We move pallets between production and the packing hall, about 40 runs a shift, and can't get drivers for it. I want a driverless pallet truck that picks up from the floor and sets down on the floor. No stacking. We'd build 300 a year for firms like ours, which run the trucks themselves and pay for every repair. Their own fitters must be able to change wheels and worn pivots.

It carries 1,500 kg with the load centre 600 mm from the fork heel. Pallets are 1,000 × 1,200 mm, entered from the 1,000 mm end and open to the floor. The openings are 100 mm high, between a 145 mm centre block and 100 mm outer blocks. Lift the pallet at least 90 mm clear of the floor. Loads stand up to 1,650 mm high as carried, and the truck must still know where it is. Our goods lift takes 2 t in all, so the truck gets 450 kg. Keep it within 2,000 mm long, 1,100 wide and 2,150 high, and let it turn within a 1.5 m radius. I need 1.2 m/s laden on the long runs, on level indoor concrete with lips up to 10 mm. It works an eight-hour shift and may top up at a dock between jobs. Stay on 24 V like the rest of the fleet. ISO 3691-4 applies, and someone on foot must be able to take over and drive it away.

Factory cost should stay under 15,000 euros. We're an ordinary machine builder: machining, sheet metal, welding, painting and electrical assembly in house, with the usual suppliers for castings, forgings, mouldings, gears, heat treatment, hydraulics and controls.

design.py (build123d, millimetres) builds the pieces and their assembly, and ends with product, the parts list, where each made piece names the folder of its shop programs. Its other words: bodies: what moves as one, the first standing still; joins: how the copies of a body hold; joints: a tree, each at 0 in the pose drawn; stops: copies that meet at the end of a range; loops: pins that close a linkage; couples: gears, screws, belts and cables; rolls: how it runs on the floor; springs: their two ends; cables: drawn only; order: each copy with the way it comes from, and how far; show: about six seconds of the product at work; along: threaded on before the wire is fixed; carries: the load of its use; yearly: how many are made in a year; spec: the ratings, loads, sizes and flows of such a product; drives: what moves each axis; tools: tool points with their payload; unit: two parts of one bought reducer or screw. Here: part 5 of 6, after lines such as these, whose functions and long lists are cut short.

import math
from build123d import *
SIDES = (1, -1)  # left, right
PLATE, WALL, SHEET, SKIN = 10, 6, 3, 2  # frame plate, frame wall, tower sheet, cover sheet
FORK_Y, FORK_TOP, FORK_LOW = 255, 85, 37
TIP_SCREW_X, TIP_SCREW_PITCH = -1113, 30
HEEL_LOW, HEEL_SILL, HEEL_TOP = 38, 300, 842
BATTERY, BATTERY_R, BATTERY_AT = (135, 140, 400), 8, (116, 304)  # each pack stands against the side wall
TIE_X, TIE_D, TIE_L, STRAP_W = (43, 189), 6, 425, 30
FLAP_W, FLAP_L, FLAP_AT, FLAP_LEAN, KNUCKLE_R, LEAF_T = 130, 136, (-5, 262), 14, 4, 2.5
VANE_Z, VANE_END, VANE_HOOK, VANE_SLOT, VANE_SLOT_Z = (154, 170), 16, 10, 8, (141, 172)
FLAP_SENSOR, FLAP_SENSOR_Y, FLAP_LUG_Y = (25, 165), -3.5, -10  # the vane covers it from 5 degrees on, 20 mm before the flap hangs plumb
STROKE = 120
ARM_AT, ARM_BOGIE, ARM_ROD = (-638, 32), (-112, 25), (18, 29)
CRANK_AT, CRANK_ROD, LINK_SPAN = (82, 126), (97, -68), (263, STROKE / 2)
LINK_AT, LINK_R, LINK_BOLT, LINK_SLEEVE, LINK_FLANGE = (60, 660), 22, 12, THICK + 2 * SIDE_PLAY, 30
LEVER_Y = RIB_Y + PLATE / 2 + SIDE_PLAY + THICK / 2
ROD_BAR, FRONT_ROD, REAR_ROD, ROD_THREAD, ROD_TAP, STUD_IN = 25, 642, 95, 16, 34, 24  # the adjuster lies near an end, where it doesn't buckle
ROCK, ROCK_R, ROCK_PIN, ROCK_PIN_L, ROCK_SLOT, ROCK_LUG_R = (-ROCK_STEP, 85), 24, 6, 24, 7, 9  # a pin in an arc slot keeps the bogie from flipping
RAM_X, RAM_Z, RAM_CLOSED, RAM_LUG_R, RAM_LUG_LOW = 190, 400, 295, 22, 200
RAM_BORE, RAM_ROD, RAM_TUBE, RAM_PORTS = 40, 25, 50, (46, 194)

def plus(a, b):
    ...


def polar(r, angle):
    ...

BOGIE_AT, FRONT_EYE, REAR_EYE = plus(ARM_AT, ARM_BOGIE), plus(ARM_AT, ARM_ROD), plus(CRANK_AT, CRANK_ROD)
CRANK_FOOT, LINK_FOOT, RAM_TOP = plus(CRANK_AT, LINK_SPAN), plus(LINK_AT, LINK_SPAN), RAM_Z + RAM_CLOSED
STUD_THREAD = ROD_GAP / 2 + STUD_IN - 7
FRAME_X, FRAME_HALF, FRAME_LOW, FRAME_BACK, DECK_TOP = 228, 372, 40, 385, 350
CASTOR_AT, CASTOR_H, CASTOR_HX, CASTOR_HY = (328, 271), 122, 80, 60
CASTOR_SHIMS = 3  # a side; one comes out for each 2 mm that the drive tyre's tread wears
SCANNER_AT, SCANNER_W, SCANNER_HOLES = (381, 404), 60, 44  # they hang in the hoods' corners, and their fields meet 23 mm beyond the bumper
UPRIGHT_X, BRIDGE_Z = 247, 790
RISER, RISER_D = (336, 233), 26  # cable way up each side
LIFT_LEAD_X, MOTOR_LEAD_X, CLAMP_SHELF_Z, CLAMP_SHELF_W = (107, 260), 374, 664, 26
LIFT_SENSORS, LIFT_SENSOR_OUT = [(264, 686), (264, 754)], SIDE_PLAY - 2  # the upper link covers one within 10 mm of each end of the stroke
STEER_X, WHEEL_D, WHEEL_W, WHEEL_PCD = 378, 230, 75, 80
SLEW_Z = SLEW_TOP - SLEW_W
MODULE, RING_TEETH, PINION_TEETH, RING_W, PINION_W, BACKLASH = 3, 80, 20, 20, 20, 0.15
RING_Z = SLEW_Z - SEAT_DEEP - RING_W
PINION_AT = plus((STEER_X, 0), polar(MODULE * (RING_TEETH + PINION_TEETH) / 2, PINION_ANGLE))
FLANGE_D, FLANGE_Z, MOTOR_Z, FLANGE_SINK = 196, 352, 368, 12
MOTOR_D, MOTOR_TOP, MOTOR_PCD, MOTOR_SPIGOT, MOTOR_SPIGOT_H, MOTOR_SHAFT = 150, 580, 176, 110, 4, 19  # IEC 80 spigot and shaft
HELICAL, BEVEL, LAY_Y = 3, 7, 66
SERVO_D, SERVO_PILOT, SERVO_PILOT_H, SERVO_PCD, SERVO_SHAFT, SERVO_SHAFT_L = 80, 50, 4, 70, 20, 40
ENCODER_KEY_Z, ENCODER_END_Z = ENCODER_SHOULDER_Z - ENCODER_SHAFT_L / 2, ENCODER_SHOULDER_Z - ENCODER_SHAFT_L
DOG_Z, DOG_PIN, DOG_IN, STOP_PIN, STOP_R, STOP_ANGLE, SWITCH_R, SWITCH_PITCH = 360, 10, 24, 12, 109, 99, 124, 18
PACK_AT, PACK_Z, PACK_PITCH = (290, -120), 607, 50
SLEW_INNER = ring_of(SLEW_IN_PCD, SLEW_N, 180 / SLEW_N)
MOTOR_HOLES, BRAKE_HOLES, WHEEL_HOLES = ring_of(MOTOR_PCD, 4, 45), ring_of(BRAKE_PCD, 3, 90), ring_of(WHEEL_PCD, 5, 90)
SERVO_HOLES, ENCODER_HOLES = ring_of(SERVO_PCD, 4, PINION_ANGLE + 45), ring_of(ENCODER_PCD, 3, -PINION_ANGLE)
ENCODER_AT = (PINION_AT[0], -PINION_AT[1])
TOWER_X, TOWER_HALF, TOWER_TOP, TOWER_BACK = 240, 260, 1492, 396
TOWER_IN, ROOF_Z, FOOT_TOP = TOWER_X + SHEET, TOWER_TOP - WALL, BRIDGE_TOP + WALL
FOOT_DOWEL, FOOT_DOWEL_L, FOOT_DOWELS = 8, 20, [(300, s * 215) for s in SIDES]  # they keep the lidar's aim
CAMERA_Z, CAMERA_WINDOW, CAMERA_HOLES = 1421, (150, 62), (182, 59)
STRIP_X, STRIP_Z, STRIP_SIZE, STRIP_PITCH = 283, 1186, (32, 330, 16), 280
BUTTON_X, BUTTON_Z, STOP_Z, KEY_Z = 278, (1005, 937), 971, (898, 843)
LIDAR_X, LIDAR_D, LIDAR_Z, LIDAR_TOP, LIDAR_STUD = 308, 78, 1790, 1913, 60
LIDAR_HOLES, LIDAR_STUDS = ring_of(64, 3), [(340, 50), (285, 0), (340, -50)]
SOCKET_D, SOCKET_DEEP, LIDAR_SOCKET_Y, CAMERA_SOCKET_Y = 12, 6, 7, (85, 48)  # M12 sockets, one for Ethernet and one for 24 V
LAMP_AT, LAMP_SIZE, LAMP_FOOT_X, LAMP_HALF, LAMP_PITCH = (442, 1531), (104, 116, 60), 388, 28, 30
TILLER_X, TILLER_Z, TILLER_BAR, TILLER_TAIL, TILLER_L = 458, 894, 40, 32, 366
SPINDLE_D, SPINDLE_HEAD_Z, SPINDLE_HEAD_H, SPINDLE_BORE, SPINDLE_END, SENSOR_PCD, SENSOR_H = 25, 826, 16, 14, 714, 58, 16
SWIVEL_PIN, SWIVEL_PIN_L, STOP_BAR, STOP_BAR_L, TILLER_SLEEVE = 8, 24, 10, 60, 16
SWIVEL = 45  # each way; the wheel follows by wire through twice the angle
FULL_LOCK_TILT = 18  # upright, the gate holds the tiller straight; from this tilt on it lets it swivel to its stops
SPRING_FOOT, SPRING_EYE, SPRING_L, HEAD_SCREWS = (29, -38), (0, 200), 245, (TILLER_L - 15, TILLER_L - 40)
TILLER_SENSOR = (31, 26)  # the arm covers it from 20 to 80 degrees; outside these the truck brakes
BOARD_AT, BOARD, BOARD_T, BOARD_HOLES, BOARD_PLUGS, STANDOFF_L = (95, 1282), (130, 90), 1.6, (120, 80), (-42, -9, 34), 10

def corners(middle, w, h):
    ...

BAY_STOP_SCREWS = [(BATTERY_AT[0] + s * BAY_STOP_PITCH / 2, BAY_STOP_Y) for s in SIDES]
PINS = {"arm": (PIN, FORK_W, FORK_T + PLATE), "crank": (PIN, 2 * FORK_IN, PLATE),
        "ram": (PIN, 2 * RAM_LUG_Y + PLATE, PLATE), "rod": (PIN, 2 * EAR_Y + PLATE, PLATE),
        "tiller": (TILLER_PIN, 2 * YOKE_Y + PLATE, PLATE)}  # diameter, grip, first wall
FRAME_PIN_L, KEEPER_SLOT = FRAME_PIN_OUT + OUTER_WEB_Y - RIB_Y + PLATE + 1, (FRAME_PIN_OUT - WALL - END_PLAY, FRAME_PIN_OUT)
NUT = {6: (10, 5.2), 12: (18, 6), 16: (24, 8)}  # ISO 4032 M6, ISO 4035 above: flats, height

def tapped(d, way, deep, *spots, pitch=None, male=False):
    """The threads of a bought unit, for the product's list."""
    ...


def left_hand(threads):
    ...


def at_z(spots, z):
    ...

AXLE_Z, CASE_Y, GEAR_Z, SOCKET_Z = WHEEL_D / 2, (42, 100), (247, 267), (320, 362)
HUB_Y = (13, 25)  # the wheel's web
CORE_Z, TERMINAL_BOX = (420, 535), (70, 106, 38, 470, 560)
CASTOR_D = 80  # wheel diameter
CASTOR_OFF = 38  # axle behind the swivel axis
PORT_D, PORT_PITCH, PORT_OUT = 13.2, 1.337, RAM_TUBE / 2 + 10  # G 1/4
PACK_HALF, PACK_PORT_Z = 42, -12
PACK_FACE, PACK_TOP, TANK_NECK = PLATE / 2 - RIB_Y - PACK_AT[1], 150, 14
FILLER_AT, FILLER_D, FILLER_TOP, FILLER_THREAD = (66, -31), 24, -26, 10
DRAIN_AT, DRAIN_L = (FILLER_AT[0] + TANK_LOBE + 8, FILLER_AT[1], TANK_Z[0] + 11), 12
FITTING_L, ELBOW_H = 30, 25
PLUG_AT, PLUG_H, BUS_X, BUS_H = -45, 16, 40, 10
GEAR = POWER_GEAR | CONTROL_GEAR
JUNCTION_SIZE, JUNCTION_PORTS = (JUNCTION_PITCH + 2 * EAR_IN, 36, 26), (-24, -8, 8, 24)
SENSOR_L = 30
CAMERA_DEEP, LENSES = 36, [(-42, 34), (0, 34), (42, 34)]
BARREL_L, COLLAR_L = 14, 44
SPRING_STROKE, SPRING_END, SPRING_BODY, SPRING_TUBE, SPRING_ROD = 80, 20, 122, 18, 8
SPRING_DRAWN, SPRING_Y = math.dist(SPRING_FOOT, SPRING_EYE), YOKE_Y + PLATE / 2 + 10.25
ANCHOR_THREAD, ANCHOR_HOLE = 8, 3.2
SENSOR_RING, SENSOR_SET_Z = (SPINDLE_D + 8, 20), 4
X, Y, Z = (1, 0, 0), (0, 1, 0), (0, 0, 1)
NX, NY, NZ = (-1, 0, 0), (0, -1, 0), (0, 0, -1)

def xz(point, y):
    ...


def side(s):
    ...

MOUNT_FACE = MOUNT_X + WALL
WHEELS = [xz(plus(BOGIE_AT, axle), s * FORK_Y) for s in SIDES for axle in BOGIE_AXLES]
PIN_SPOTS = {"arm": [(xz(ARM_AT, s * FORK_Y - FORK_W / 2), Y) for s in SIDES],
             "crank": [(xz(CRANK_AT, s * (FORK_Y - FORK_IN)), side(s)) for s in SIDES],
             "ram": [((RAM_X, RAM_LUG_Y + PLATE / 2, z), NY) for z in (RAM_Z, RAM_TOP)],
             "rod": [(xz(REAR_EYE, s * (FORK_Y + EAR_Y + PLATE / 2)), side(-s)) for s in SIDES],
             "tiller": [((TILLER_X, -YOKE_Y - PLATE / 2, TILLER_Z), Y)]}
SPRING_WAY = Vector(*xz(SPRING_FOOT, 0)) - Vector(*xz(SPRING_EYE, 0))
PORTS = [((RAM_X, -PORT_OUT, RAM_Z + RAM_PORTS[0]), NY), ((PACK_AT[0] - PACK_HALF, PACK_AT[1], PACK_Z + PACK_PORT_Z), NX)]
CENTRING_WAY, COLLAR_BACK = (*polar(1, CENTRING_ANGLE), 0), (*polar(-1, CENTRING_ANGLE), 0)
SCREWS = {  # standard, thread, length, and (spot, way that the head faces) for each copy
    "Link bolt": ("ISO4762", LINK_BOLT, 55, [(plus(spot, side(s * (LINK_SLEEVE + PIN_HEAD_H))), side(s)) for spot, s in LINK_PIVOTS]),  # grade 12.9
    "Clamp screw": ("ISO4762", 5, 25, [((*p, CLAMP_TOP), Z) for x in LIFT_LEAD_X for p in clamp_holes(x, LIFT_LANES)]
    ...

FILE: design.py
# ---------------------------------------------------------------- the product

S355, S235, DC01, PIN_STEEL = "structural steel S355", "mild steel S235", "steel DC01", "alloy steel 42CrMo4"  # 42CrMo4 comes quenched and tempered
BLACK, YELLOW = "#1d1d22 paint", "#e0a400 paint"
MADE = [(S355, BLACK, "Fork, Pivot doubler, Inner rib, Outer rib, Crossbeam, Ram hanger, Crank hub, Crank arm, Crank ear, Cross tube, "
                      "Upper link, Arm spacer, Arm cheek, Rod head, Bogie plate, Front rod, Rear rod, Front plate, Deck, Drive rail, "
                      "Crank web, Castor shelf, Ram bracket, Upright, Bridge, Tiller spindle, Tiller yoke, Tower foot"),
        (S235, BLACK, "Heel wall, Heel rail, Battery shelf, Battery back, Middle shelf, Battery stop, Battery strap, Pallet flap, "
                      "Flap vane, Flap switch lug, Housing left, Housing right, Hood top, Hood band, Scanner pad, Scanner plate, "
                      "Cover lug, Bumper lug, Apron, Skirt, Wheel guard, Tower panel, Tower post, Tower roof, Arch leg left, Arch leg right, "
                      "Cap roof, Cap face, Cap floor, Cap lug, Tiller arm, Spring pad, Fork conduit, Clamp shelf"),
        (DC01, YELLOW, "Battery cover, Battery lid, Drive cover, Tower cover left, Tower cover right"), (S235, YELLOW, "Lid tab"),
        (S355, "zinc steel", "Drive plate, Motor flange, Keeper plate, Centring collar"), (DC01, "zinc steel", "Castor shim"),
        (PIN_STEEL, "ground steel", "Arm pin, Crank pin, Frame pin, Ram pin, Rod pin, Tiller pin, Bogie pin, Head pin, Link sleeve, Wheel axle"),
        (PIN_STEEL, "steel", "Ring gear, Steering pinion"), ("acetal (POM)", "white plastic", "Encoder pinion"),
        ("aluminium 6061-T6", "aluminium", "Swivel housing, Pinion housing, Power plate, Control plate, Lidar carrier"),
        ("phosphor bronze", "bronze", "Tiller sleeve"), ("spring steel", "steel", "Centring spring"), ("FR4", "green", "IO board"),
        (S355, BLACK, "Gate post, Gate shoe"), ("acetal (POM)", "black plastic", "Gate pad"), (S235, BLACK, "Cover kerb"),
        ("aluminium 6061-T6", "aluminium", "Rating plate")]


def bought(name, material, finish, grams, threads=(), **more):
    return {"bought": name, "material": material, "finish": finish, "grams": grams, **({"threads": list(threads)} if threads else {}),
            **more}


def hard(d, length):
    return bought(f"hardened dowel pin {d} m6 x {length}, steel, ISO 8734", "hardened steel, 60 HRC", "ground steel",
                  round(0.00617 * d * d * length, 1))


GEARBOX = "helical bevel gearbox 21:1 for a vertical wheel drive, oil filled"
MOTOR = "induction motor 24 V 1.5 kW 78 A 2450 rpm with speed encoder"
SLEWING = "bolted crossed roller bearing 115 x 240 x 28, sealed, 8 through holes a ring"
BRAKE = "spring-applied brake 16 N m, 24 V, bore 19, 128 x 57.4, flange"
SERVO = "servo motor 24 V 400 W 23 A with spring-applied brake 1.3 N m and planetary reducer 50:1, keyed shaft 20 x 40"
ENCODER = "multi-turn absolute safety encoder 58 mm, SIL 2, clamping flange, keyed shaft 10 x 20, CANopen Safety, 24 V"
CASTOR = ("spring-loaded swivel castor, top plate 100 x 85, 80 x 32 polyurethane, 180 kg, 300 N at a height of 122, 40 N/mm, "
          "travel 12 up and 6 down")
DRIVE_WHEEL = "polyurethane drive wheel 230 x 75, 5 bolts, 1000 kg"
CYLINDER = "single-acting hydraulic cylinder 40/25 x 120, eye ends for 20 mm pins, 180 bar"
PACK = "hydraulic power pack 24 V 0.8 kW, 0.65 mL/rev, 160 bar, with starter, relief, check and lowering valves, and tank with breather cap and drain"
LOAD_ROLLER, HINGE = "polyurethane load wheel 74 x 82 for 6204 bearings, 500 kg", "spring hinge 130 mm, 0.4 N m, steel, one leaf to weld"
LIDAR, LAMP, CAMERA_UNIT = "navigation lidar 360 degrees, 30 m, 24 V 6 W", "blue LED spot lamp 24 V 6 W with bracket", "3D pallet camera 24 V 8 W"
STOP, KEY_SWITCH = "emergency stop button 22 mm, 40 mm head, twist release", "panel key switch 22 mm, 2 positions, maintained"
WHIP = "Wi-Fi antenna with SMA bulkhead socket"
HEAD = "tiller head 24 V, CANopen, with butterfly throttle, horn, lift and lower keys, and a belly switch on cores of its own"
GAS, ANGLE = "gas spring with eyes 8/18, stroke 80, length 245, 300 N", "hollow-shaft angle sensor 24 V, CANopen, bore 25"
BUSH_STRIP, WALL_GROMMET = "mild steel strip with sintered bronze and PTFE lining", "push-in rubber grommet for a 16 mm hole, 16 x 12, 6 mm panel"
PIECES = {
    **{name: {"folder": name.lower().replace(" ", "_"), "material": material, "finish": finish} for material, finish, names in MADE
       for name in names.split(", ")},
    **{name: {"bought": f"{standard} M{d}x{length}", "finish": "zinc steel"} for name, (standard, d, length, _) in SCREWS.items()},
    "Axle set screw": bought("dog-point set screw ISO 4028 M5 x 10, 45H", "steel", "zinc steel", 1.1, tapped(5, NZ, 6.75, (0, 0, 0), male=True)),
    "Slewing outer ring": bought(SLEWING, "bearing steel", "ground steel", 3970),
    "Slewing inner ring": bought(SLEWING, "bearing steel", "ground steel", 2830),
    "Gearbox case": bought(GEARBOX, "cast iron", "dark grey paint", 12500, tapped(8, NZ, 14, *at_z(SLEW_INNER, RING_Z))),
    "Gearbox input": bought(GEARBOX, "steel", "steel", 560),
    "Gearbox layshaft": bought(GEARBOX, "steel", "steel", 1400),
    "Gearbox output": bought(GEARBOX, "steel", "steel", 2700, tapped(10, Z, 15, *at_z(WHEEL_HOLES, HUB_Y[1]))),
    "Drive wheel centre": bought(DRIVE_WHEEL, "cast iron", "grey paint", 4900),
    "Drive tyre": bought(DRIVE_WHEEL, "polyurethane", "#d9a04a plastic", 1150),
    "Traction motor case": bought(MOTOR, "aluminium", "aluminium", 4200, tapped(6, NZ, 15, *at_z(BRAKE_HOLES, MOTOR_TOP))),
    "Traction motor stator": bought(MOTOR, "electrical steel and copper", "copper", 8200),
    "Traction motor rotor": bought(MOTOR, "steel", "steel", 4800),
    "Brake flange": bought(BRAKE, "steel C45", "steel", 810),
    "Brake body": bought(BRAKE, "mild steel S235", "zinc steel", 2345),
    "Brake disc": bought(BRAKE, "steel hub, aluminium disc with linings", "black", 255),
    "Key": bought("parallel key DIN6885 A 6 x 6 x 20, steel C45", "steel C45", "bright steel", 5.3),
    "Motor key": bought("parallel key DIN6885 A 6 x 6 x 32, steel C45", "steel C45", "bright steel", 8.7),
    "Steering motor": bought(SERVO, "steel and aluminium", "black paint", 4000, tapped(6, Z, 14, *at_z(SERVO_HOLES, 0))),
    "Steering motor shaft": bought(SERVO, "steel", "steel", 180, tapped(6, Z, 16, (0, 0, -SERVO_SHAFT_L))),
    "Pinion washer": bought("shaft end washer 6.6 x 25 x 3, steel", "steel C45", "zinc steel", 10.7),
    "Pinion bush": bought("wrapped composite bush 35 x 39 x 20", BUSH_STRIP, "bronze", 35),
    "Steering encoder": bought(ENCODER, "aluminium", "aluminium", 300, tapped(4, Z, 13, *at_z(ENCODER_HOLES, 0))),
    "Encoder shaft": bought(ENCODER, "stainless steel 304", "steel", 34, tapped(4, Z, 10, (0, 0, ENCODER_END_Z - DECK_TOP))),
    "Encoder key": bought("parallel key DIN6885 A 3 x 3 x 12, steel C45", "steel C45", "bright steel", 0.8),
    "Encoder washer": bought("shaft end washer 4.5 x 16 x 2, steel", "steel C45", "zinc steel", 2.9),
    "Steering switch": bought("inductive proximity switch, block, range 4 mm, 24 V", "pbt", "orange plastic", 12),
    "Steering dog": hard(DOG_PIN, 40), "Steering stop": hard(STOP_PIN, 40), "Swivel stop": hard(SWIVEL_PIN, SWIVEL_PIN_L),
    "Tiller stop": hard(STOP_BAR, STOP_BAR_L),
    "Spring anchor": bought("tension spring anchor M6 with cross hole 3.2", "steel C45", "zinc steel", 6,
                            tapped(6, NZ, ANCHOR_THREAD, (0, 0, 0), male=True)),
    "Lift lead clamp": bought("split cable entry frame with strain relief, for 7, 7, 7, 7, 6 and 5 mm", "pa6", "black plastic", 35),
    "Motor lead clamp": bought("split cable entry frame with strain relief, for 4, 5, 9, 9 and 9 mm", "pa6", "black plastic", 35),
    "Bogie stop": {"bought": f"ISO2338 {ROCK_PIN}x{ROCK_PIN_L}"}, "Tower dowel": {"bought": f"ISO2338 {FOOT_DOWEL}x{FOOT_DOWEL_L}"},
    "Skirt grommet": bought("push-in rubber grommet for a 20 mm hole, 20 x 15, 3 mm panel", "rubber", "black rubber", 2.2),
    "Roof grommet": bought(WALL_GROMMET, "rubber", "black rubber", 1.8), "Housing grommet": bought(WALL_GROMMET, "rubber", "black rubber", 1.8),
    "Castor plate": bought(CASTOR, "zinc steel", "zinc steel", 295),
    "Castor fork": bought(CASTOR, "zinc steel", "zinc steel", 620),
    "Castor wheel": bought(CASTOR, "polyurethane", "#d9a04a plastic", 150),
    "Contact edge": bought("safety contact edge 20 x 22, 24 V, clamp-on foot", "rubber EPDM", "#2a2a2e rubber", 520),
    "Corner scanner": bought("safety laser scanner 270 degrees, 3 m, 8 field sets, 24 V 4 W", "aluminium", "black plastic", 250,
                             tapped(5, Z, 10, *[(s * SCANNER_HOLES / 2, 0, 0) for s in SIDES])),

    "Charge contacts": bought("charging contact block, two poles, 60 A, with a pilot contact", "brass in pa6", "brass", 320),
    "Battery": bought("lithium iron phosphate battery 25.6 V 40 Ah, 80 A, 160 A for 30 s, with protection board, thermistor, fuse and plug, "
                      "and a charge gauge on CAN", "steel case", "#34383c paint", 12500),
    "Tie rod": {"bought": f"ROD M{TIE_D}x{TIE_L}"}, "Tie nut": {"bought": f"ISO7040 M{TIE_D}"}, "Charge nut": {"bought": "ISO7040 M5"},
    "Sensor junction": bought("sensor distributor box, 4 M8 ports, 24 V", "pbt", "orange plastic", 90),
    "Tip sensor": bought("photoelectric fork-tip sensor 24 V, range 400 mm, with test input and M8 socket", "zinc", "black plastic", 80,
                         tapped(5, NZ, 12, *[(TIP_SCREW_X, s * TIP_SCREW_PITCH / 2, 0) for s in SIDES])),
    "Flap hinge leaf": bought(HINGE, S235, BLACK, 115), "Flap hinge wing": bought(HINGE, S235, BLACK, 60),
    "Proximity switch": bought("inductive proximity switch M12 x 30, flush, range 4 mm, 24 V", "nickel brass", "nickel", 18,
                               tapped(12, Z, SENSOR_L - 4, (0, 0, 0), pitch=1, male=True)),
    "Switch lock nut": {"bought": "ISO4035 M12x1"},
    "Link nut": {"bought": f"ISO7040 M{LINK_BOLT}"}, "Rod nut": {"bought": "ISO4035 M16"},
    "Left-hand rod nut": bought("thin hexagon nut M16 LH, left-hand thread, DIN 439 B", "steel", "zinc steel", 18,
                                left_hand(tapped(ROD_THREAD, Z, NUT[ROD_THREAD][1], (0, 0, 0)))),
    "Rod adjuster": bought("turnbuckle stud M16, right- and left-hand, 10.9", "steel", "zinc steel", 190,
                           tapped(ROD_THREAD, NZ, STUD_THREAD, (0, 0, -7), male=True)
                           + left_hand(tapped(ROD_THREAD, Z, STUD_THREAD, (0, 0, 7), male=True))),
    "Load wheel core": bought(LOAD_ROLLER, "steel", "steel", 770), "Load tyre": bought(LOAD_ROLLER, "polyurethane", "#d9a04a plastic", 160),
    "Wheel bearing inner ring": {"bought": "BEARING 6204"}, "Wheel bearing outer ring": {"bought": "BEARING 6204"},
    "Swivel bearing inner ring": {"bought": "BEARING 6005"}, "Swivel bearing outer ring": {"bought": "BEARING 6005"},
    **{name: bought("shim ring 20 x 28 x 2, steel, DIN 988", "steel strip, cold rolled", "steel", 4.7)
       for name in ("Shim ring", "Pin shim", "Thrust shim")},
    "Tiller shim": bought("shim ring 12 x 18 x 2, steel, DIN 988", "steel strip, cold rolled", "steel", 2.2),
    "Thrust washer": bought("composite thrust washer 20 x 36 x 1.5", BUSH_STRIP, "bronze", 7.8),
    "Pivot bush": bought("wrapped composite bush 20 x 23 x 15", BUSH_STRIP, "bronze", 11.4),
    "Rod bush": bought("wrapped composite bush 16 x 18 x 20", BUSH_STRIP, "bronze", 8),
    "Circlip": bought("shaft circlip DIN 471 20 x 1.2, groove 19 x 1.3", "spring steel", "blackened spring steel", 1.3),
    "Spindle circlip": bought("shaft circlip DIN 471 25 x 1.2, groove 23.9 x 1.3", "spring steel", "blackened spring steel", 1.8),
    "Tiller circlip": bought("shaft circlip DIN 471 12 x 1, groove 11.5 x 1.1", "spring steel", "blackened spring steel", 0.5),
    "Cylinder barrel": bought(CYLINDER, "steel", "grey paint", 2150, tapped(PORT_D, Y, 12, *[(0, -PORT_OUT, z) for z in RAM_PORTS],
            pitch=PORT_PITCH)),
    "Cylinder rod": bought(CYLINDER, "steel, hard chromed", "chrome", 1350),
    "Power pack": bought(PACK, "steel and aluminium", "#34383c paint", 5600,
                         tapped(8, Y, 14, *[(s * PACK_PITCH / 2, PACK_FACE, 0) for s in SIDES])
                         + tapped(PORT_D, X, 12, (-PACK_HALF, 0, PACK_PORT_Z), pitch=PORT_PITCH)),
    "Oil tank": bought(PACK, "HDPE", "white plastic", 800, tapped(FILLER_D, NZ, FILLER_THREAD + 4, (*FILLER_AT, FILLER_TOP), pitch=2, male=True)
                       + tapped(PORT_D, NX, DRAIN_L - 2, DRAIN_AT, pitch=PORT_PITCH)),
    "Tank band": bought("worm drive hose clip 70 to 90, 9 wide, DIN 3017", "stainless steel 304", "stainless steel", 25),
    "Filler cap": bought(PACK, "pa6", "red plastic", 10, tapped(FILLER_D, NZ, FILLER_THREAD, (0, 0, 0), pitch=2)),
    "Drain plug": bought(PACK, "zinc steel", "zinc steel", 20, tapped(PORT_D, NZ, 8, (0, 0, 0), pitch=PORT_PITCH, male=True)),
    "Hose fitting": bought("crimped hose end G 1/4 with captive seal, DN6, 225 bar", "zinc steel", "zinc steel", 50,
                           tapped(PORT_D, NZ, 10, (0, 0, 0), pitch=PORT_PITCH, male=True)),
    "Hose elbow": bought("crimped hose end G 1/4, adjustable 90 degree elbow with captive seal, DN6, 225 bar", "zinc steel", "zinc steel", 80,
                         tapped(PORT_D, NZ, 10, (0, 0, 0), pitch=PORT_PITCH, male=True)),
    "Breather": bought("sintered breather plug G 1/4", "brass", "brass", 16, tapped(PORT_D, NZ, 8, (0, 0, 0), pitch=PORT_PITCH, male=True)),
    "Lidar base": bought(LIDAR, "aluminium", "black plastic", 450, tapped(6, Z, 13, *at_z(LIDAR_HOLES, 0))),
    "Lidar window": bought(LIDAR, "PC", "#5a625c plastic", 120), "Lidar cap": bought(LIDAR, "aluminium", "#3f7fb0 paint", 40),
    "Levelling stud": {"bought": f"ROD M6x{LIDAR_STUD}"}, "Levelling nut": {"bought": "ISO4032 M6"},
    "Antenna socket": bought(WHIP, "nickel brass", "nickel", 18, tapped(6.35, NZ, 11, (0, 0, 0), pitch=0.706, male=True)),
    "Antenna": bought(WHIP, "TPE", "black plastic", 10),
    "Antenna nut": bought("SMA bulkhead nut 1/4-36", "nickel brass", "nickel", 1.4, tapped(6.35, Z, 3, (0, 0, 0), pitch=0.706)),
    "Spot lamp": bought(LAMP, "aluminium", "black paint", 380), "Spot lamp lens": bought(LAMP, "PC", "#3050d0 plastic", 12),
    "Lamp bracket": bought(LAMP, "stainless steel 304", "stainless steel", 55,
                           tapped(5, Z, WALL, *[(0, s * LAMP_PITCH / 2, 0) for s in SIDES])),
    "Pallet camera": bought(CAMERA_UNIT, "aluminium", "#16161c plastic", 650, tapped(5, NZ, 10, *at_z(corners((0, 0), *CAMERA_HOLES), 0))),
    "Camera lens": bought(CAMERA_UNIT, "glass", "#3a3a48 plastic", 12),
    "Light strip": bought("LED signal light strip 24 V 5 W, aluminium base, opal cover", "aluminium", "#c4ccff plastic", 130,
                          tapped(4, Z, 10, *[(0, s * STRIP_PITCH / 2, 0) for s in SIDES])),
    "Stop button": bought(STOP, "pa6", "black plastic", 14, tapped(22, NZ, BARREL_L, (0, 0, 0), pitch=1.5, male=True)),
    "Stop mushroom": bought(STOP, "pa6", "red plastic", 14),
    "Key switch": bought(KEY_SWITCH, "zinc alloy", "chrome", 24, tapped(22, NZ, BARREL_L, (0, 0, 0), pitch=1.5, male=True)),
    "Switch key": bought(KEY_SWITCH, "zinc alloy", "black plastic", 18),
    "Contact block": bought("fixing collar 22 mm with two contact blocks, 10 A", "pa6", "grey plastic", 32,
                            tapped(22, NZ, BARREL_L, (0, 0, 0), pitch=1.5)),
    "Push button": bought("sealed momentary button, 16 mm hole, 24 V 3 A, with plug-in lead", "pa6", "yellow plastic", 18,
                          tapped(16, NZ, 15, (0, 0, 0), pitch=1, male=True)),
    "Button nut": bought("panel nut M16 x 1", "nickel brass", "nickel", 2, tapped(16, Z, 3, (0, 0, 0), pitch=1)),
    "Traction controller": bought("AC motor controller 24 V 200 A, CAN, with brake and contactor outputs", "aluminium", "#23262b plastic",
                                  1700),
    "Steering drive": bought("servo drive 24 V 25 A, 60 A peak, CAN, with brake output", "aluminium", "#2b4a78 paint", 400),
    "Main contactor": bought("DC contactor 24 V 200 A", "pa6", "grey plastic", 450),
    "Charge contactor": bought("DC contactor 24 V 80 A", "pa6", "grey plastic", 220),
    "Fuse block": bought("fuse block, two ways, 10 A and 40 A", "pa6", "black plastic", 50),
    "Power fuse": bought("bolt-down fuse in holder, 63 to 200 A", "pa6", "white plastic", 120),  # 200 A main, 100 A pump, 63 A charge
    "Navigation computer": bought("fanless navigation computer 24 V 30 W, three Ethernet and two CAN ports", "aluminium", "aluminium", 1500),
    "Safety controller": bought("programmable safety controller 24 V with speed and direction monitor and CANopen Safety, 28 inputs, "
                                "4 outputs, 2 two-channel relay outputs", "pa6", "yellow plastic", 620),
    "DC converter": bought("isolated DC converter 24 V to 24 V 150 W", "aluminium", "aluminium", 260),
    "Wi-Fi client": bought("Wi-Fi client 24 V 3 W", "aluminium", "#2b4a78 paint", 140),
    "Terminal strip": bought("terminal strip of 76 double-deck terminals, 3.5 wide: 152 ways, 304 clamps, 16 A, with bridges", "pa6",
                             "grey plastic", 700),
    "Horn": bought("horn 24 V 3 W", "ABS", "black plastic", 110),
    "Standoff": bought("male-female hexagon standoff M3 x 10 + 6, 5.5 across flats, brass", "brass", "brass", 2.2,
                       tapped(3, NZ, 5.25, (0, 0, -0.75), male=True) + tapped(3, NZ, 6, (0, 0, STANDOFF_L))),
    "Tiller sensor": bought(ANGLE, "aluminium", "black plastic", 85), "Tiller sensor ring": bought(ANGLE, "steel", "steel", 56,
            tapped(4, X, (SENSOR_RING[0] - SPINDLE_D) / 2, (SPINDLE_D / 2, 0, SENSOR_SET_Z))),
    "Tiller head": bought(HEAD, "PA6-GF30", "#26282c plastic", 1100, tapped(6, NX, 11,
            *[(TILLER_BAR / 2 - SHEET - 0.15, 0, z) for z in HEAD_SCREWS])),
    "Throttle wing": bought(HEAD, "pa6", "yellow plastic", 25), "Belly switch": bought(HEAD, "pa6", "red plastic", 40),
    "Tiller key": bought(HEAD, "pa6", "yellow plastic", 3),
    "Gas spring tube": bought(GAS, S235, "black paint", 98), "Gas spring rod": bought(GAS, "steel C35", "chrome", 68),
    "Spring bolt": bought("shoulder screw 8 x 16, M6, ISO 7379, 12.9", "alloy steel 12.9", "blackened steel", 13.5,
                          tapped(6, NZ, 8.4, (0, 0, -2.6), male=True)),
    "Spring spacer": bought("round spacer M8 x 5, bore 8.2, outside 14, nylon", "pa6", "white plastic", 0.6),
}
for name, threads in {"Battery shelf": tapped(TIE_D, Z, WALL, *at_z([(x, BATTERY_AT[1]) for x in TIE_X] + BAY_STOP_SCREWS, -WALL / 2)),
                      "Flap switch lug": tapped(12, Y, WALL, xz(FLAP_SENSOR, -WALL / 2), pitch=1),
                      "Upright": tapped(12, Y, PLATE, *[xz(p, -PLATE / 2) for p in LIFT_SENSORS], pitch=1),
                      "Tiller yoke": tapped(12, Y, PLATE, xz(TILLER_SENSOR, -PLATE / 2), pitch=1),
                      "Lidar carrier": tapped(6, Z, PLATE, *at_z(LIDAR_STUDS, 0)),
                      "Front rod": tapped(ROD_THREAD, NX, ROD_TAP, (FRONT_ROD, 0, 0)),
                      "Rear rod": left_hand(tapped(ROD_THREAD, NX, ROD_TAP, (REAR_ROD, 0, 0)))}.items():
    PIECES[name]["threads"] = threads


def no(name, *numbers):
    return [f"{name}-{n}" for n in numbers]


def first(*names):
    return [f"{name}-1" for name in names]


def run(name, count=None, start=1):
    """Copies of a piece in a row; all of them, for a screw."""
    return no(name, *range(start, start + (count or len(SCREWS[name][3]))))


def two(name, k, start=0):
    """The k-th pair of copies."""
    return no(name, start + 2 * k - 1, start + 2 * k)


HANDS = [(1, 1, "left"), (2, -1, "right")]  # number, side, name
BODIES = {
    "frame": [],
    "steering": first("Slewing inner ring", "Ring gear", "Motor flange", "Steering dog", "Gearbox case", "Traction motor case",
                      "Traction motor stator", "Brake flange", "Brake body")
    + run("Gearbox screw") + run("Motor screw") + run("Brake screw"),
    "drive wheel": first("Gearbox output", "Drive wheel centre", "Drive tyre") + run("Wheel screw"),
    "layshaft": first("Gearbox layshaft"),
    "rotor": first("Traction motor rotor", "Gearbox input", "Brake disc", "Motor key", "Key"),
    "steering pinion": first("Steering motor shaft", "Steering pinion", "Pinion washer", "Pinion screw") + ["Key-2"],
    "encoder pinion": first("Encoder shaft", "Encoder pinion", "Encoder key", "Encoder washer", "Encoder end screw"),
    "crank": ["Cross tube-1", *run("Crank hub", 2), *run("Crank arm", 2), *run("Crank ear", 4), *no("Pivot bush", 1, 2, 3, 4, 13, 14),
              *run("Rod pin", 2), *no("Pin shim", 7, 8), *no("Circlip", 7, 8)],
    "forks": first("Heel wall", "Heel rail", "Middle shelf", "Crossbeam", "Battery cover", "Battery lid", "Sensor junction", "Flap hinge leaf",
                   "Flap switch lug", "Proximity switch", "Switch lock nut", "Clamp shelf", "Lift lead clamp", "Rating plate")
    + [c for name in ("Fork", "Fork conduit", "Clamp screw", "Inner rib", "Outer rib", "Battery shelf", "Battery back", "Ram hanger",
                      "Lid tab", "Battery", "Battery stop", "Battery strap", "Tip sensor", "Arm pin", "Crank pin") for c in run(name, 2)]
    + run("Pivot doubler", 4) + run("Tie rod", 4) + run("Tie nut", 4) + run("Circlip", 4) + ["Ram pin-2", "Circlip-6"]
    + no("Pin shim", 1, 2, 3, 4, 6) + no("Thrust shim", 1, 5) + no("Thrust washer", 1, 5) + run("Battery stop screw")
    + no("Link sleeve", 1, 3) + no("Link bolt", 1, 3) + no("Link nut", 1, 3)
    + run("Tip screw") + run("Flap screw") + run("Lid screw") + run("Junction screw"),
    "barrel": first("Cylinder barrel", "Hose elbow", "Breather"), "ram": first("Cylinder rod"),
    "flap": first("Flap hinge wing", "Pallet flap", "Flap vane"),
    "tiller post": first("Tiller spindle", "Tiller sensor ring", "Sensor set screw", "Tiller stop", "Tiller pin", "Tiller shim", "Tiller circlip",
                         "Spring bolt", "Spring spacer", "Centring collar", "Collar set screw", "Spring anchor")
    + run("Tiller yoke", 2) + run("Swivel bearing inner ring", 2)
    + ["Swivel stop-3", "Spindle circlip-1", "Proximity switch-4", "Switch lock nut-4"],
    "tiller": first("Tiller arm", "Gate shoe", "Spring pad", "Tiller sleeve", "Tiller head", "Belly switch") + run("Throttle wing", 2)
    + run("Tiller key", 3) + run("Head screw") + ["Spring bolt-2", "Spring spacer-2"],
    "spring tube": first("Gas spring tube"), "spring rod": first("Gas spring rod"), "main key": ["Switch key-1"],
    "mode key": ["Switch key-2"],
}


def hinge(name, on, at, axis, limits=None, moves=None, **more):
    return {"name": name, "type": "hinge", "on": on, "moves": moves or name, "at": list(at), "axis": list(axis),
            **({"range": limits} if limits else {}), **more}


FLAP_SHUT = FLAP_LEAN + math.degrees(math.asin((LEAF_T - FLAP_AT[0]) / (FLAP_L + KNUCKLE_R)))
TILLER_AXIS = (TILLER_X, 0, TILLER_Z)
JOINTS = [
    hinge("steering", "frame", (STEER_X, 0, SLEW_Z), Z, [-90, 90]),
    hinge("drive wheel", "steering", (STEER_X, 0, AXLE_Z), Y),
    hinge("layshaft", "steering", (STEER_X, LAY_Y, GEAR_Z[0]), Z),
    hinge("rotor", "steering", (STEER_X, 0, MOTOR_Z), Z),
    hinge("steering pinion", "frame", (*PINION_AT, RING_Z), Z),
    hinge("encoder pinion", "frame", (*ENCODER_AT, RING_Z), Z),
    hinge("barrel", "frame", (RAM_X, 0, RAM_Z), Y),
    {"name": "lift", "type": "slide", "on": "barrel", "moves": "ram", "at": [RAM_X, 0, RAM_TOP], "axis": Z, "range": [0, STROKE]},
    hinge("crank", "frame", xz(CRANK_FOOT, LEVER_Y), Y),
    hinge("forks", "crank", xz(CRANK_AT, FORK_Y), Y),
    hinge("flap", "forks", xz(FLAP_AT, 0), NY, [0, FLAP_SHUT], holds_by=first("Flap hinge leaf", "Flap hinge wing")),  # its spring swings it out
    hinge("tiller swivel", "frame", TILLER_AXIS, Z, [-SWIVEL, SWIVEL], "tiller post", after={"tiller": FULL_LOCK_TILT}),  # nearer upright the gate narrows it
    hinge("tiller", "tiller post", TILLER_AXIS, Y, [0, 90], holds_by="hand"),  # let go, the gas spring stands it up against its stop
    *[hinge(name, "frame", (BUTTON_X, -TOWER_HALF, z), Y, [0, 90], holds_by=[f"Key switch-{n}", f"Switch key-{n}"])
      for n, name, z in zip((1, 2), ("main key", "mode key"), KEY_Z)],
    hinge("spring tube", "tiller", plus(TILLER_AXIS, xz(SPRING_EYE, SPRING_Y)), Y),
    {"name": "spring rod", "type": "slide", "on": "spring tube", "moves": "spring rod", "at": plus(TILLER_AXIS, xz(SPRING_FOOT, SPRING_Y)),
     "axis": list(SPRING_WAY.normalized()), "range": [SPRING_L - SPRING_DRAWN - SPRING_STROKE, SPRING_L - SPRING_DRAWN]},
]
LOOPS = [{"between": ["ram", "forks"], "at": [RAM_X, 0, RAM_TOP], "axis": Y},
         {"between": ["spring rod", "tiller post"], "at": plus(TILLER_AXIS, xz(SPRING_FOOT, SPRING_Y)), "axis": Y}]
ROLLING = [["drive wheel", "Drive tyre-1"]]
JOINS = []


def join(how, one, *others):
    JOINS.extend([one, other, how] for other in others)


def put(way, travel, *names):
    return {"put": list(names), "from": list(way), "travel": travel}


def lay(*names):
    return {"put": list(names)}


def lead(path, *names):
    return {"put": list(names), "path": [list(move) for move in path]}


def drive_in(name, *numbers, travel=None):
    """Steps for screws, one for each way that they come from."""
    _, _, length, spots = SCREWS[name]
    numbers = numbers or range(1, len(spots) + 1)
    return [put(way, travel or length + 2, *[f"{name}-{n}" for n in numbers if spots[n - 1][1] == way])
            for way in dict.fromkeys(spots[n - 1][1] for n in numbers)]


def pin_in(kind, n, wall, clip):
    """A pin pressed in along its axis, and its shim and circlip put on over the far end."""
    pin, way = f"{kind.capitalize()} pin-{n}", PIN_SPOTS[kind][n - 1][1]
    join("press", pin, wall)
    join("snap", clip, pin)
    washer = clip.replace("Circlip", "Pin shim").replace("circlip", "shim")
    return [put([-v for v in way], PINS[kind][1] + 9, pin), put(way, 9, washer), put(way, 6, clip)]


def thrust_in(n, way):
    """A thrust washer and its shim, slid into the gap before the pin."""
    return [put(way, 70, f"Thrust washer-{n}"), put(way, 70, f"Thrust shim-{n}")]


def group(name, *steps):
    return {"group": name, "steps": list(steps)}


LINKAGES, CRANK_SIDES = [], []
for n, s, hand in HANDS:
    y, out, inward = s * FORK_Y, side(s), side(-s)
    hub_bushes, arm_bushes, bogie_bushes, link_bushes = two("Pivot bush", n), two("Pivot bush", n, 4), two("Pivot bush", n,
            8), two("Pivot bush", n, 14)
    foot_bush, eye_bushes, rod_bushes = f"Pivot bush-{12 + n}", two("Pivot bush", n, 18), two("Rod bush", n)
    cheeks, plates = two("Arm cheek", n), two("Bogie plate", n)
    BODIES |= {
        f"{hand} link": [f"Upper link-{n}", *link_bushes],
        f"{hand} rod": [f"{name}-{n}" for name in ("Rod head", "Front rod", "Rear rod", "Rod adjuster", "Rod nut", "Left-hand rod nut")]
        + rod_bushes + eye_bushes,
        f"{hand} wheel arm": [f"Arm spacer-{n}", *cheeks, *arm_bushes, *bogie_bushes, *two("Bogie stop", n), f"Head pin-{n}"],
        f"{hand} bogie": plates + two("Bogie pin", n) + two("Bogie set screw", n) + two("Wheel axle", n)
        + [c for name in ("Wheel bearing inner ring", "Shim ring", "Axle set screw") for c in run(name, 4, 4 * n - 3)],
        f"{hand} castor": [f"Castor fork-{n}"], f"{hand} castor wheel": [f"Castor wheel-{n}"]}
    JOINTS += [hinge(f"{hand} link", "frame", xz(LINK_FOOT, s * LEVER_Y), Y), hinge(f"{hand} rod", "crank", xz(REAR_EYE, y), Y),
               hinge(f"{hand} wheel arm", "forks", xz(ARM_AT, y), Y), hinge(f"{hand} bogie", f"{hand} wheel arm", xz(BOGIE_AT, y), Y,
                       list(ROCK), after={"lift": STROKE}, holds_by="load"),
               hinge(f"{hand} castor", "frame", (CASTOR_AT[0], s * CASTOR_AT[1], CASTOR_H), Z),
               hinge(f"{hand} castor wheel", f"{hand} castor", (CASTOR_AT[0] - CASTOR_OFF, s * CASTOR_AT[1], CASTOR_D / 2), Y)]
    LOOPS += [{"between": [f"{hand} link", "forks"], "at": xz(LINK_AT, s * LEVER_Y), "axis": Y},
              {"between": [f"{hand} rod", f"{hand} wheel arm"], "at": xz(FRONT_EYE, y), "axis": Y}]
    ROLLING.append([f"{hand} castor wheel", f"Castor wheel-{n}"])
    wheel_groups = []
    for w, place in ((2 * n - 1, "rear"), (2 * n, "front")):
        name = f"{hand} {place} load wheel"
        BODIES[name] = [f"Load wheel core-{w}", f"Load tyre-{w}", *two("Wheel bearing outer ring", w)]
        JOINTS.append(hinge(name, f"{hand} bogie", WHEELS[w - 1], Y))
        ROLLING.append([name, f"Load tyre-{w}"])
        join("press", f"Load wheel core-{w}", *two("Wheel bearing outer ring", w))
        wheel_groups.append(group(name, lay(f"Load wheel core-{w}", f"Load tyre-{w}"),
                                  *[put(way, 20, f"Wheel bearing inner ring-{b}", f"Wheel bearing outer ring-{b}")
                                    for b, way in ((2 * w - 1, Y), (2 * w, NY))], put(Y, 110, f"Wheel axle-{w}"),
                                  put(Y, 20, f"Shim ring-{2 * w - 1}"), put(NY, 20, f"Shim ring-{2 * w}")))
    join("weld", f"Crank hub-{n}", f"Crank arm-{n}", *two("Crank ear", n))  # all welds are MAG
    join("weld", "Cross tube-1", f"Crank arm-{n}")
    join("weld", f"Arm spacer-{n}", *cheeks)
    join("weld", f"Rod head-{n}", f"Front rod-{n}")
    join("press", f"Head pin-{n}", cheeks[1])
    join("press", f"Crank hub-{n}", *hub_bushes)
    join("press", f"Crank arm-{n}", foot_bush)
    join("press", f"Upper link-{n}", *link_bushes)
    join("press", f"Rod head-{n}", *rod_bushes)
    join("press", f"Rear rod-{n}", *eye_bushes)
    for k in (0, 1):
        join("press", cheeks[k], arm_bushes[k], bogie_bushes[k], two("Bogie stop", n)[k])
        join("press", plates[k], two("Bogie pin", n)[k])
    join("weld", f"Fork-{n}", "Heel wall-1", f"Fork conduit-{n}", *two("Pivot doubler", n))
    join("weld", f"Inner rib-{n}", f"Pivot doubler-{n + 1}")
    join("weld", f"Outer rib-{n}", f"Pivot doubler-{3 * n - 2}")
    join("weld", "Heel wall-1", f"Inner rib-{n}", f"Outer rib-{n}", f"Battery shelf-{n}", f"Battery back-{n}")
    join("weld", f"Inner rib-{n}", "Crossbeam-1", "Middle shelf-1", "Heel rail-1", f"Battery shelf-{n}")
    join("weld", f"Battery back-{n}", f"Battery shelf-{n}", f"Outer rib-{n}")
    join("weld", "Crossbeam-1", f"Ram hanger-{n}")
    join("weld", "Battery lid-1", f"Lid tab-{n}")
    join("weld", "Front plate-1", f"Crank web-{n}", f"Crank web-{n + 2}", f"Castor shelf-{n}", f"Housing {hand}-1", f"Ram bracket-{n}",
         f"Hood top-{n}", f"Deck-{n}")
    join("weld", f"Deck-{n}", f"Crank web-{n}", f"Housing {hand}-1", f"Drive rail-{n}", f"Cover lug-{n}", f"Cover kerb-{n}")
    join("weld", f"Drive rail-{n}", f"Upright-{n}")
    join("weld", f"Castor shelf-{n}", f"Crank web-{n + 2}", f"Housing {hand}-1")
    join("weld", f"Hood top-{n}", f"Hood band-{n}", f"Housing {hand}-1", f"Scanner pad-{n}")
    join("snap", f"Housing grommet-{n}", f"Housing {hand}-1")
    join("weld", "Bridge-1", f"Upright-{n}")
    join("weld", "Apron-1", f"Skirt-{n}", f"Bumper lug-{n}")
    join("snap", f"Skirt grommet-{n}", f"Skirt-{n}")
    join("weld", "Tower foot-1", f"Tower post-{n}", *no("Cover lug", n + 2, n + 4))
    join("weld", "Tower roof-1", f"Tower post-{n}", *no("Cover lug", n + 6, n + 8))
    join("weld", "Tower panel-1", f"Tower post-{n}")
    join("weld", f"Cap face-{n}", "Cap roof-1", f"Cap lug-{n}")
    join("weld", "Tiller spindle-1", f"Tiller yoke-{n}")
    join("press", "Drive plate-1", f"Steering stop-{n}")
    join("press", "Bridge-1", f"Tower dowel-{n}")
    join("press", "Swivel housing-1", f"Swivel stop-{n}", f"Swivel bearing outer ring-{n}")
    join("press", "Tiller stop-1", f"Tiller yoke-{n}")
    CRANK_SIDES += [put(out, 20, f"Crank arm-{n}"), put(out, 20, f"Crank hub-{n}"), put(out, 110, f"Crank ear-{n + 1}"),
                    put(out, 60, f"Crank ear-{3 * n - 2}"), put(Y, 20, hub_bushes[0]), put(NY, 20, hub_bushes[1]), put(inward, 20, foot_bush)]
    LINKAGES += [
        group(f"{hand} front rod", lay(f"Rod head-{n}"), put(X, 20, f"Front rod-{n}"), put(Y, 25, rod_bushes[0]),
              put(NY, 25, rod_bushes[1])),
        group(f"{hand} rod", lay(f"Rod adjuster-{n}"), put(NX, 40, f"Rod nut-{n}"), put(X, 40, f"Left-hand rod nut-{n}"),
              put(NX, 30, f"@{hand} front rod"), put(X, 30, f"Rear rod-{n}"), put(Y, 20, eye_bushes[0]), put(NY, 20, eye_bushes[1])),
        group(f"{hand} link", lay(f"Upper link-{n}"), put(out, 20, *link_bushes)), *wheel_groups,
        group(f"{hand} bogie", lay(plates[1]), put(Y, 15, f"@{hand} rear load wheel"), put(Y, 15, f"@{hand} front load wheel"),
              put(Y, 15, plates[0]), *drive_in("Axle set screw", *range(4 * n - 3, 4 * n + 1))),
        group(f"{hand} linkage", lay(f"Arm spacer-{n}"), put(Y, 20, cheeks[0]), put(NY, 20, cheeks[1]),
              put(Y, 20, arm_bushes[0], bogie_bushes[0]), put(NY, 20, arm_bushes[1], bogie_bushes[1]), put(Z, 70, f"@{hand} bogie"),
              put(Y, 30, f"Bogie pin-{2 * n - 1}", f"Bogie stop-{2 * n - 1}"), put(NY, 30, f"Bogie pin-{2 * n}", f"Bogie stop-{2 * n}"),
              *drive_in("Bogie set screw", 2 * n - 1, 2 * n), put(Z, 40, f"@{hand} rod"), put(NY, 140, f"Head pin-{n}"))]
join("weld", "Heel wall-1", "Middle shelf-1", "Heel rail-1", "Flap switch lug-1")
join("weld", "Inner rib-1", "Clamp shelf-1")
join("weld", "Upright-1", "Clamp shelf-2")
join("weld", "Battery cover-1", "Battery lid-1")
join("weld", "Apron-1", "Wheel guard-1")
join("weld", "Tower panel-1", "Tower foot-1", "Tower roof-1")
join("weld", "Pallet flap-1", "Flap hinge wing-1", "Flap vane-1")
join("weld", "Tiller arm-1", "Spring pad-1", "Gate shoe-1")
join("weld", "Bridge-1", "Gate post-1")
join("glue", "Heel wall-1", "Rating plate-1")
join("press", "Tiller arm-1", "Tiller sleeve-1")
join("press", "Tiller spindle-1", "Swivel stop-3", *run("Swivel bearing inner ring", 2))
join("press", "Traction motor rotor-1", "Gearbox input-1")  # a transition fit, k6 in H7, and the key drives
join("press", "Motor flange-1", "Steering dog-1")
join("clamp", "Contact edge-1", "Apron-1")
join("clamp", "Tank band-1", "Oil tank-1")
join("snap", "Tower roof-1", *run("Roof grommet", 3))
join("snap", "Cap floor-1", *no("Roof grommet", 4, 5))
join("press", "Pinion housing-1", "Pinion bush-1")
join("snap", "Spindle circlip-1", "Tiller spindle-1")

ORDER = [
    lay("Front plate-1"), put(X, 30, *run("Crank web", 2)), put(X, 30, *run("Crank web", 2, 3)), put(X, 30, *run("Castor shelf", 2)),
    put(Z, 30, *run("Deck", 2)), put(Z, 30, *run("Drive rail", 2)), put(NX, 30, *run("Ram bracket", 2)),
    put(Z, 30, *run("Upright", 2), *run("Cover lug", 2), *run("Cover kerb", 2)), put(NY, 20, "Clamp shelf-2"), put(Z, 30, "Bridge-1"),
    put(Z, 20, "Gate post-1"),
    # the pivots are reamed in line here, while the frame's sides are still open
    put(X, 170, "Housing left-1", "Housing right-1"), put(Z, 200, *run("Hood top", 2)), put(NZ, 80, *run("Hood band", 2)),
    put(NZ, 70, *run("Scanner pad", 2)), put(Z, 20, *run("Tower dowel", 2)),

    *[put(NZ, 130, *two("Castor shim", k + 1)) for k in range(CASTOR_SHIMS)],
    *[put(NZ, 130, f"Castor plate-{n}", f"Castor fork-{n}", f"Castor wheel-{n}") for n in (1, 2)], *drive_in("Castor screw", travel=130),
    put(NY, 15, *no("Proximity switch", 2, 3)), put(NY, 25, *no("Switch lock nut", 2, 3)), put(NY, 12, "Spring anchor-2"),

    group("tower", lay("Tower panel-1"), put(X, 80, "Tower foot-1"), put(X, 60, *run("Tower post", 2)), put(Z, 20, "Tower roof-1"),
          put(X, 20, *run("Cover lug", 8, 3)),
          put(X, 60, "Pallet camera-1", *run("Camera lens", 3)), *drive_in("Camera screw"), put(Y, 20, "Light strip-1"),
          put(NY, 20, "Light strip-2"), *drive_in("Strip screw"),
          put(X, 130, "Power plate-1", "Control plate-1"), *drive_in("Plate screw"),
          put(X, 110, *[c for name, units in GEAR.items() for c in run(name, len(units))]), *drive_in("Unit screw"),
          put(X, 20, *run("Standoff", 4)), put(X, 20, "IO board-1"), *drive_in("Board screw")),
    put(Z, 470, "@tower"), *drive_in("Tower screw", travel=25),

    group("crank", lay("Cross tube-1"), *CRANK_SIDES), *LINKAGES,
    *[group(f"{hand} fork", lay(f"Fork-{n}"), put(NZ, 60, f"Fork conduit-{n}"), put(NZ, 60, *two("Pivot doubler", n)))
      for n, _, hand in HANDS],
    group("crossbeam", lay("Crossbeam-1"), put(NZ, 30, *run("Ram hanger", 2))),  # the hangers are reamed before it goes between the ribs
    group("fork frame", lay("Heel wall-1"), put(X, 210, *run("Inner rib", 2), *run("Outer rib", 2)), put(NX, 170, "@left fork"),
          put(NX, 170, "@right fork"), put(X, 210, *run("Battery shelf", 2), "Middle shelf-1"),
          put(X, 20, *run("Battery back", 2)), put(X, 80, "@crossbeam"), put(Z, 50, "Heel rail-1"), put(NY, 20, "Clamp shelf-1"),
          put(X, 20, "Flap switch lug-1"), put(Z, 30, *run("Battery stop", 2)), *drive_in("Battery stop screw"),
          put(NZ, 30, *run("Tip sensor", 2)), *drive_in("Tip screw"), put(NY, 15, "Proximity switch-1"),
          put(NY, 30, "Switch lock nut-1"), put(Z, 30, "Sensor junction-1"), *drive_in("Junction screw"), put(NZ, 220, "@crank"),
          *[step for n, s, hand in HANDS
            for step in (*thrust_in(4 * n - 3, Z), *pin_in("crank", n, f"Inner rib-{n}", f"Circlip-{n + 2}"), put(NZ, 100, f"@{hand} linkage"),
                         *pin_in("arm", n, f"Pivot doubler-{2 * n}", f"Circlip-{n}"),
                         *pin_in("rod", n, f"Crank ear-{3 * n - 2}", f"Circlip-{n + 6}"), put(X, 180, f"@{hand} link"),
                         put(side(s), LINK_SLEEVE + 2, f"Link sleeve-{2 * n - 1}"), *drive_in("Link bolt", 2 * n - 1),
                         put(side(-s), 22, f"Link nut-{2 * n - 1}"))]),
    put(NX, 200, "@fork frame"),
    *[step for n, s, _ in HANDS for step in (
        *thrust_in(4 * n - 2, X), put(side(-s), FRAME_PIN_L, f"Frame pin-{n}"), put(Z, 30, f"Keeper plate-{n}"),
        *drive_in("Keeper screw", 2 * n - 1, 2 * n), *thrust_in(4 * n - 1, X), *thrust_in(4 * n, X),
        put(side(s), LINK_SLEEVE + 2, f"Link sleeve-{2 * n}"), *drive_in("Link bolt", 2 * n), put(side(-s), 22, f"Link nut-{2 * n}"))],

    group("steering motor", lay("Steering motor-1", "Steering motor shaft-1"), put((*polar(1, 180 / PINION_TEETH), 0), 10, "Key-2")),
    group("encoder", lay("Steering encoder-1", "Encoder shaft-1"), put((*polar(1, -180 / PINION_TEETH), 0), 10, "Encoder key-1")),
    group("pinion housing", lay("Pinion housing-1"), put(NZ, 25, "Pinion bush-1")),
    group("gearbox", lay(*first("Gearbox case", "Gearbox input", "Gearbox layshaft", "Gearbox output")),
          put(NY, 80, "Drive wheel centre-1", "Drive tyre-1"), *drive_in("Wheel screw"), put(Z, 80, "Ring gear-1")),
    group("motor flange", lay("Motor flange-1"), put(X, 30, "Steering dog-1")),
    group("traction motor", lay(*first("Traction motor case", "Traction motor stator", "Traction motor rotor")),
          put(X, 10, "Motor key-1", "Key-1"), put(Z, 40, "Brake flange-1", "Brake body-1", "Brake disc-1"), *drive_in("Brake screw")),
    group("drive unit", lay("Drive plate-1"), put(NZ, 30, "Slewing outer ring-1", "Slewing inner ring-1"), *drive_in("Slewing screw"),
          put(Z, 20, *run("Steering stop", 2)), put(Z, 45, "@pinion housing"), put(Z, 45, "@steering motor"),
          *drive_in("Steering motor screw"), put(NZ, 75, "Steering pinion-1"), put(NZ, 40, "Pinion washer-1"),
          *drive_in("Pinion screw", travel=50), put(Z, 35, "@encoder"), *drive_in("Encoder screw"), put(NZ, 40, "Encoder pinion-1"),
          put(NZ, 40, "Encoder washer-1"), *drive_in("Encoder end screw", travel=50), put(NZ, 90, "@gearbox"),
          put(Z, 50, "@motor flange"), *drive_in("Gearbox screw", travel=110), put(Z, 60, "@traction motor"),
          *drive_in("Motor screw", travel=300), put(Z, 20, *run("Steering switch", 3)), *drive_in("Switch screw")),
    put(NZ, 650, "@drive unit"), *drive_in("Front screw"), *drive_in("Rail screw", travel=330),

    group("power pack", lay(*first("Oil tank", "Filler cap", "Drain plug")), put(Z, 20, "Tank band-1"), put(Z, 150, "Power pack-1")),
    lead([(0, 6, 4), (50, 0, 0), side(-4), (250, 0, 0)], "@power pack"), *drive_in("Pack screw"),
    put(NX, 240, "Cylinder barrel-1", "Cylinder rod-1"), *pin_in("ram", 1, "Ram bracket-1", "Circlip-5"),
    *pin_in("ram", 2, "Ram hanger-1", "Circlip-6"),
    put(NY, 15, "Hose elbow-1", "Breather-1"), put(NX, 15, "Hose fitting-1"),
    *[lead([(0, 0, 27), (way, 0, 0)], *names) for n, way in ((1, -150), (2, 300))
      for names in ([f"Lift lead clamp-{n}"], two("Clamp screw", n))],
    put(NZ, 20, "Motor lead clamp-1"), *drive_in("Clamp screw", 5, 6),
    group("flap", lay("Flap hinge leaf-1", "Flap hinge wing-1"), put(NX, 10, "Pallet flap-1"), put(X, 20, "Flap vane-1")),
    lead([(0, 0, -VANE_HOOK), (-40, 0, 0)], "@flap"), *drive_in("Flap screw"),

    *[step for n, s, hand in HANDS for step in (
        group(f"{hand} scanner", lay(f"Scanner plate-{n}"), put(NZ, 20, f"Corner scanner-{n}"), *drive_in("Scanner screw", 2 * n - 1, 2 * n)),
        put(side(s), 12, f"Housing grommet-{n}"), put(NZ, 100, f"@{hand} scanner"), *drive_in("Scanner screw", 2 * n + 3, 2 * n + 4))],
    group("bumper", lay("Apron-1"), put(Z, 20, *run("Skirt", 2), *run("Bumper lug", 2)), put(Z, 100, "Wheel guard-1"),
          put(Y, 8, "Skirt grommet-1"), put(NY, 8, "Skirt grommet-2"), put(X, 20, "Charge contacts-1"), *drive_in("Charge screw"),
          put(NX, 12, *run("Charge nut", 2)), put(X, 320, "Contact edge-1")),
    put(X, 320, "@bumper"), *drive_in("Bumper screw"), *drive_in("Cover screw", 1, 2),

    put(NY, 35, *run("Push button", 2)), put(Y, 30, *run("Button nut", 2)), put(NY, 20, "Stop button-1", "Stop mushroom-1"),
    *[put(NY, 20, f"Key switch-{n}", f"Switch key-{n}") for n in (1, 2)],
    put(Y, 14, *run("Contact block", 3)),
    put(Z, 12, *run("Roof grommet", 3)), put(Z, 20, *first("Spot lamp", "Spot lamp lens", "Lamp bracket")), *drive_in("Lamp screw"),
    put(Z, 20, "Arch leg left-1", "Arch leg right-1"), *drive_in("Leg screw", 1, 2, 3, 4),
    *[step for n, s, _ in HANDS for step in (put(side(s), 15, f"Antenna socket-{n}", f"Antenna-{n}"),
                                             put(side(-s), 12, f"Antenna nut-{n}"))],
    put(Z, 20, "Cap floor-1"), *drive_in("Leg screw", 5, 6, 7, 8), put(NZ, 12, *no("Roof grommet", 4, 5)),
    group("lidar", lay(*first("Lidar base", "Lidar window", "Lidar cap")), put(NZ, 15, "Lidar carrier-1"), *drive_in("Lidar screw"),
          put(NZ, 15, *run("Levelling stud", 3)), put(NZ, 55, *run("Levelling nut", 3)), put(NZ, 35, *run("Levelling nut", 3, 4))),
    put(Z, 40, "@lidar"), put(NZ, 30, *run("Levelling nut", 3, 7)),
    group("cap", lay("Cap roof-1"), put(NX, 10, "Cap face-1"), put(X, 10, "Cap face-2"), put(NZ, 20, *run("Cap lug", 2))),
    put(Z, 180, "@cap"), *drive_in("Cap screw"),

    group("swivel", lay("Swivel housing-1"), put(Z, 15, "Swivel bearing inner ring-1", "Swivel bearing outer ring-1"),
          put(NZ, 15, "Swivel bearing inner ring-2", "Swivel bearing outer ring-2"), put(Z, 20, *run("Swivel stop", 2))),
    put(Z, 60, "@swivel"), *drive_in("Housing screw"),
    group("tiller post", lay("Tiller spindle-1"), put(Z, 20, *run("Tiller yoke", 2)), put(NZ, 20, "Swivel stop-3"),
          put(Y, 65, "Tiller stop-1"), put(NY, 10, "Proximity switch-4"), put(NY, 30, "Switch lock nut-4")),
    put(Z, 110, "@tiller post"), put(NZ, 40, "Spindle circlip-1"), put(NZ, 45, "Tiller sensor-1", "Tiller sensor ring-1"),
    *drive_in("Sensor screw"), *drive_in("Sensor set screw"),
    group("centring collar", lay("Centring collar-1"), put(CENTRING_WAY, 12, "Spring anchor-1")), put(NZ, 15, "@centring collar"),
    *drive_in("Collar set screw"), put(NZ, 20, "Centring spring-1"),
    put(X, 20, "Gate pad-1"), *drive_in("Gate screw"),
    group("tiller", lay("Tiller arm-1"), put(NX, 30, "Gate shoe-1"), put(Y, 10, "Spring pad-1"), put(Y, 45, "Tiller sleeve-1"),
          put(Z, 60, "Tiller head-1", "Belly switch-1", *run("Throttle wing", 2), *run("Tiller key", 3)), *drive_in("Head screw")),
    put(X, 70, "@tiller"), *pin_in("tiller", 1, "Tiller yoke-2", "Tiller circlip-1"),
    put(Y, 10, *run("Spring spacer", 2)), put(Y, 20, "Gas spring tube-1", "Gas spring rod-1"), put(Y, 30, *run("Spring bolt", 2)),

    group("left cover", lay("Tower cover left-1"), put(X, 20, "Stop button-2", "Stop mushroom-2"), put(NX, 14, "Contact block-4")),
    put(Y, 270, "@left cover"), put(NY, 270, "Tower cover right-1"), put(X, 220, "Drive cover-1"),
    *drive_in("Cover screw", *range(3, 15)),

    put(Z, 560, *run("Battery", 2)), put(Z, 15, *run("Tie rod", 4)), put(Z, 30, *run("Battery strap", 2)), put(Z, 20, *run("Tie nut", 4)),
    group("battery cover", lay("Battery cover-1"), put(Z, 20, "Battery lid-1"), put(NZ, 20, *run("Lid tab", 2))),
    put(Z, 560, "@battery cover"), *drive_in("Lid screw"), put(NY, 10, "Rating plate-1"),
]

# ---------------------------------------------------------------- cables and hose


def cable(d, finish, *way, radius=None):
    """A cable along straight runs with round bends. A body's name in the way says what carries the corners after it; between two bodies it hangs free."""
    through, runs = [], [("frame", [])]
    for item in way:
        runs.append((item, [])) if isinstance(item, str) else runs[-1][1].append(Vector(item))
    for body, corners in (r for r in runs if r[1]):
        legs = [b - a for a, b in zip(corners, corners[1:])]
        room = [leg.length / (1 if len(legs) == 1 or k in (0, len(legs) - 1) else 2) - 0.2 for k, leg in enumerate(legs)]
        stations = [(corners[0], legs[0])]
        for k, corner in enumerate(corners[1:-1]):
            back = min((radius or 4.5 * d) * math.tan(math.radians(legs[k].get_angle(legs[k + 1])) / 2) + 1, room[k], room[k + 1])
            stations += [(corner - legs[k].normalized() * back, legs[k]), (corner + legs[k + 1].normalized() * back, legs[k + 1])]
        through += [[body, [round(v, 2) for v in at], [round(v, 4) for v in heading.normalized()]]
                    for at, heading in [*stations, (corners[-1], legs[-1])]]
    return {"d": d, "finish": finish, "through": through}


RED, DARK, ORANGE, GREY, GREEN = "red rubber", "black rubber", "orange rubber", "grey rubber", "#2f8f4f rubber"
STRIP_FACE, STRIP_MID, STRIP_LOW, STRIP_TOP, LUG_X, LANE_X = MOUNT_FACE + 44, 1174, 1141, 1207, MOUNT_FACE + 70, 384
BOX_X, BOX_TOP, PLUG_TOP, FUSE_X = STEER_X + 88, TERMINAL_BOX[4], HEEL_SILL + BATTERY[2] + PLUG_H, MOUNT_FACE + 38
BUS_Y, BUS_TOP, JUNCTION_TOP = BATTERY_AT[1] + PLUG_AT, HEEL_SILL + BATTERY[2] + BUS_H, HEEL_SILL + JUNCTION_SIZE[2] + 6
CAMERA_X, CAMERA_SOCKET_Z = TOWER_IN + CAMERA_DEEP / 2, CAMERA_Z + CAMERA_HOLES[1] / 2 + 8 - SOCKET_DEEP
HOSE_R, HOSE_X = 80, 44  # EN 857 1SC, DN6, bends to 75
HOSE_ENDS = plus(PORTS[0][0], (-FITTING_L, -ELBOW_H, 0)), plus(PORTS[1][0], (-FITTING_L, 0, 0))


def lift_loop(y, top):
    """Down through the fork frame's clamp, in a loop to the hatch, and up through the drive frame's clamp."""
    return (LIFT_LEAD_X[0], y, 700), (LIFT_LEAD_X[0], y, 520), "frame", (214, y, 470), (214, y, 600), (LIFT_LEAD_X[1], y,
            600), (LIFT_LEAD_X[1], y, top)


def motor_lead(d, finish, x, y, z, lane, *rest):
    """Up from the motor and in over the steering axis, which leaves slack for 90 degrees each way; then through its clamp."""
    return cable(d, finish, "steering", (x, y, z), (x, y, 672), (STEER_X + 12, y, 672), "frame", *trunk(MOTOR_LEAD_X, lane), *rest)


def trunk(x, y):
    return (x, y, BRIDGE_Z - 22), (x, y, FOOT_TOP + 12)


def to_strip(y):
    """Up the back of the tower to the terminal strip."""
    return (338, y, FOOT_TOP + 10), (LANE_X, y, 870), (LANE_X, y, STRIP_MID), (STRIP_FACE, y, STRIP_MID)


def riser(s, k, z):
    """Up one side, in the k-th place of the cable way, to the terminal strip."""
    x, y = plus(RISER, polar(6.5, 45 + 90 * k))
    top, end = STRIP_TOP - 4 - 7 * k, (108 - 8 * k if s > 0 else 8 * k - 74)
    return (x, s * y, z), (x, s * y, top), (356, end + 40 * s, top), (356, end, top), (STRIP_FACE, end, top)


def battery_lead(s, x, y, top, finish, *rest):
    plug = s * (BATTERY_AT[1] + PLUG_AT)
    return cable(7, finish, "forks", (x, plug, PLUG_TOP), (x, plug, 750), (x, y, 750), *lift_loop(y, top), *rest)
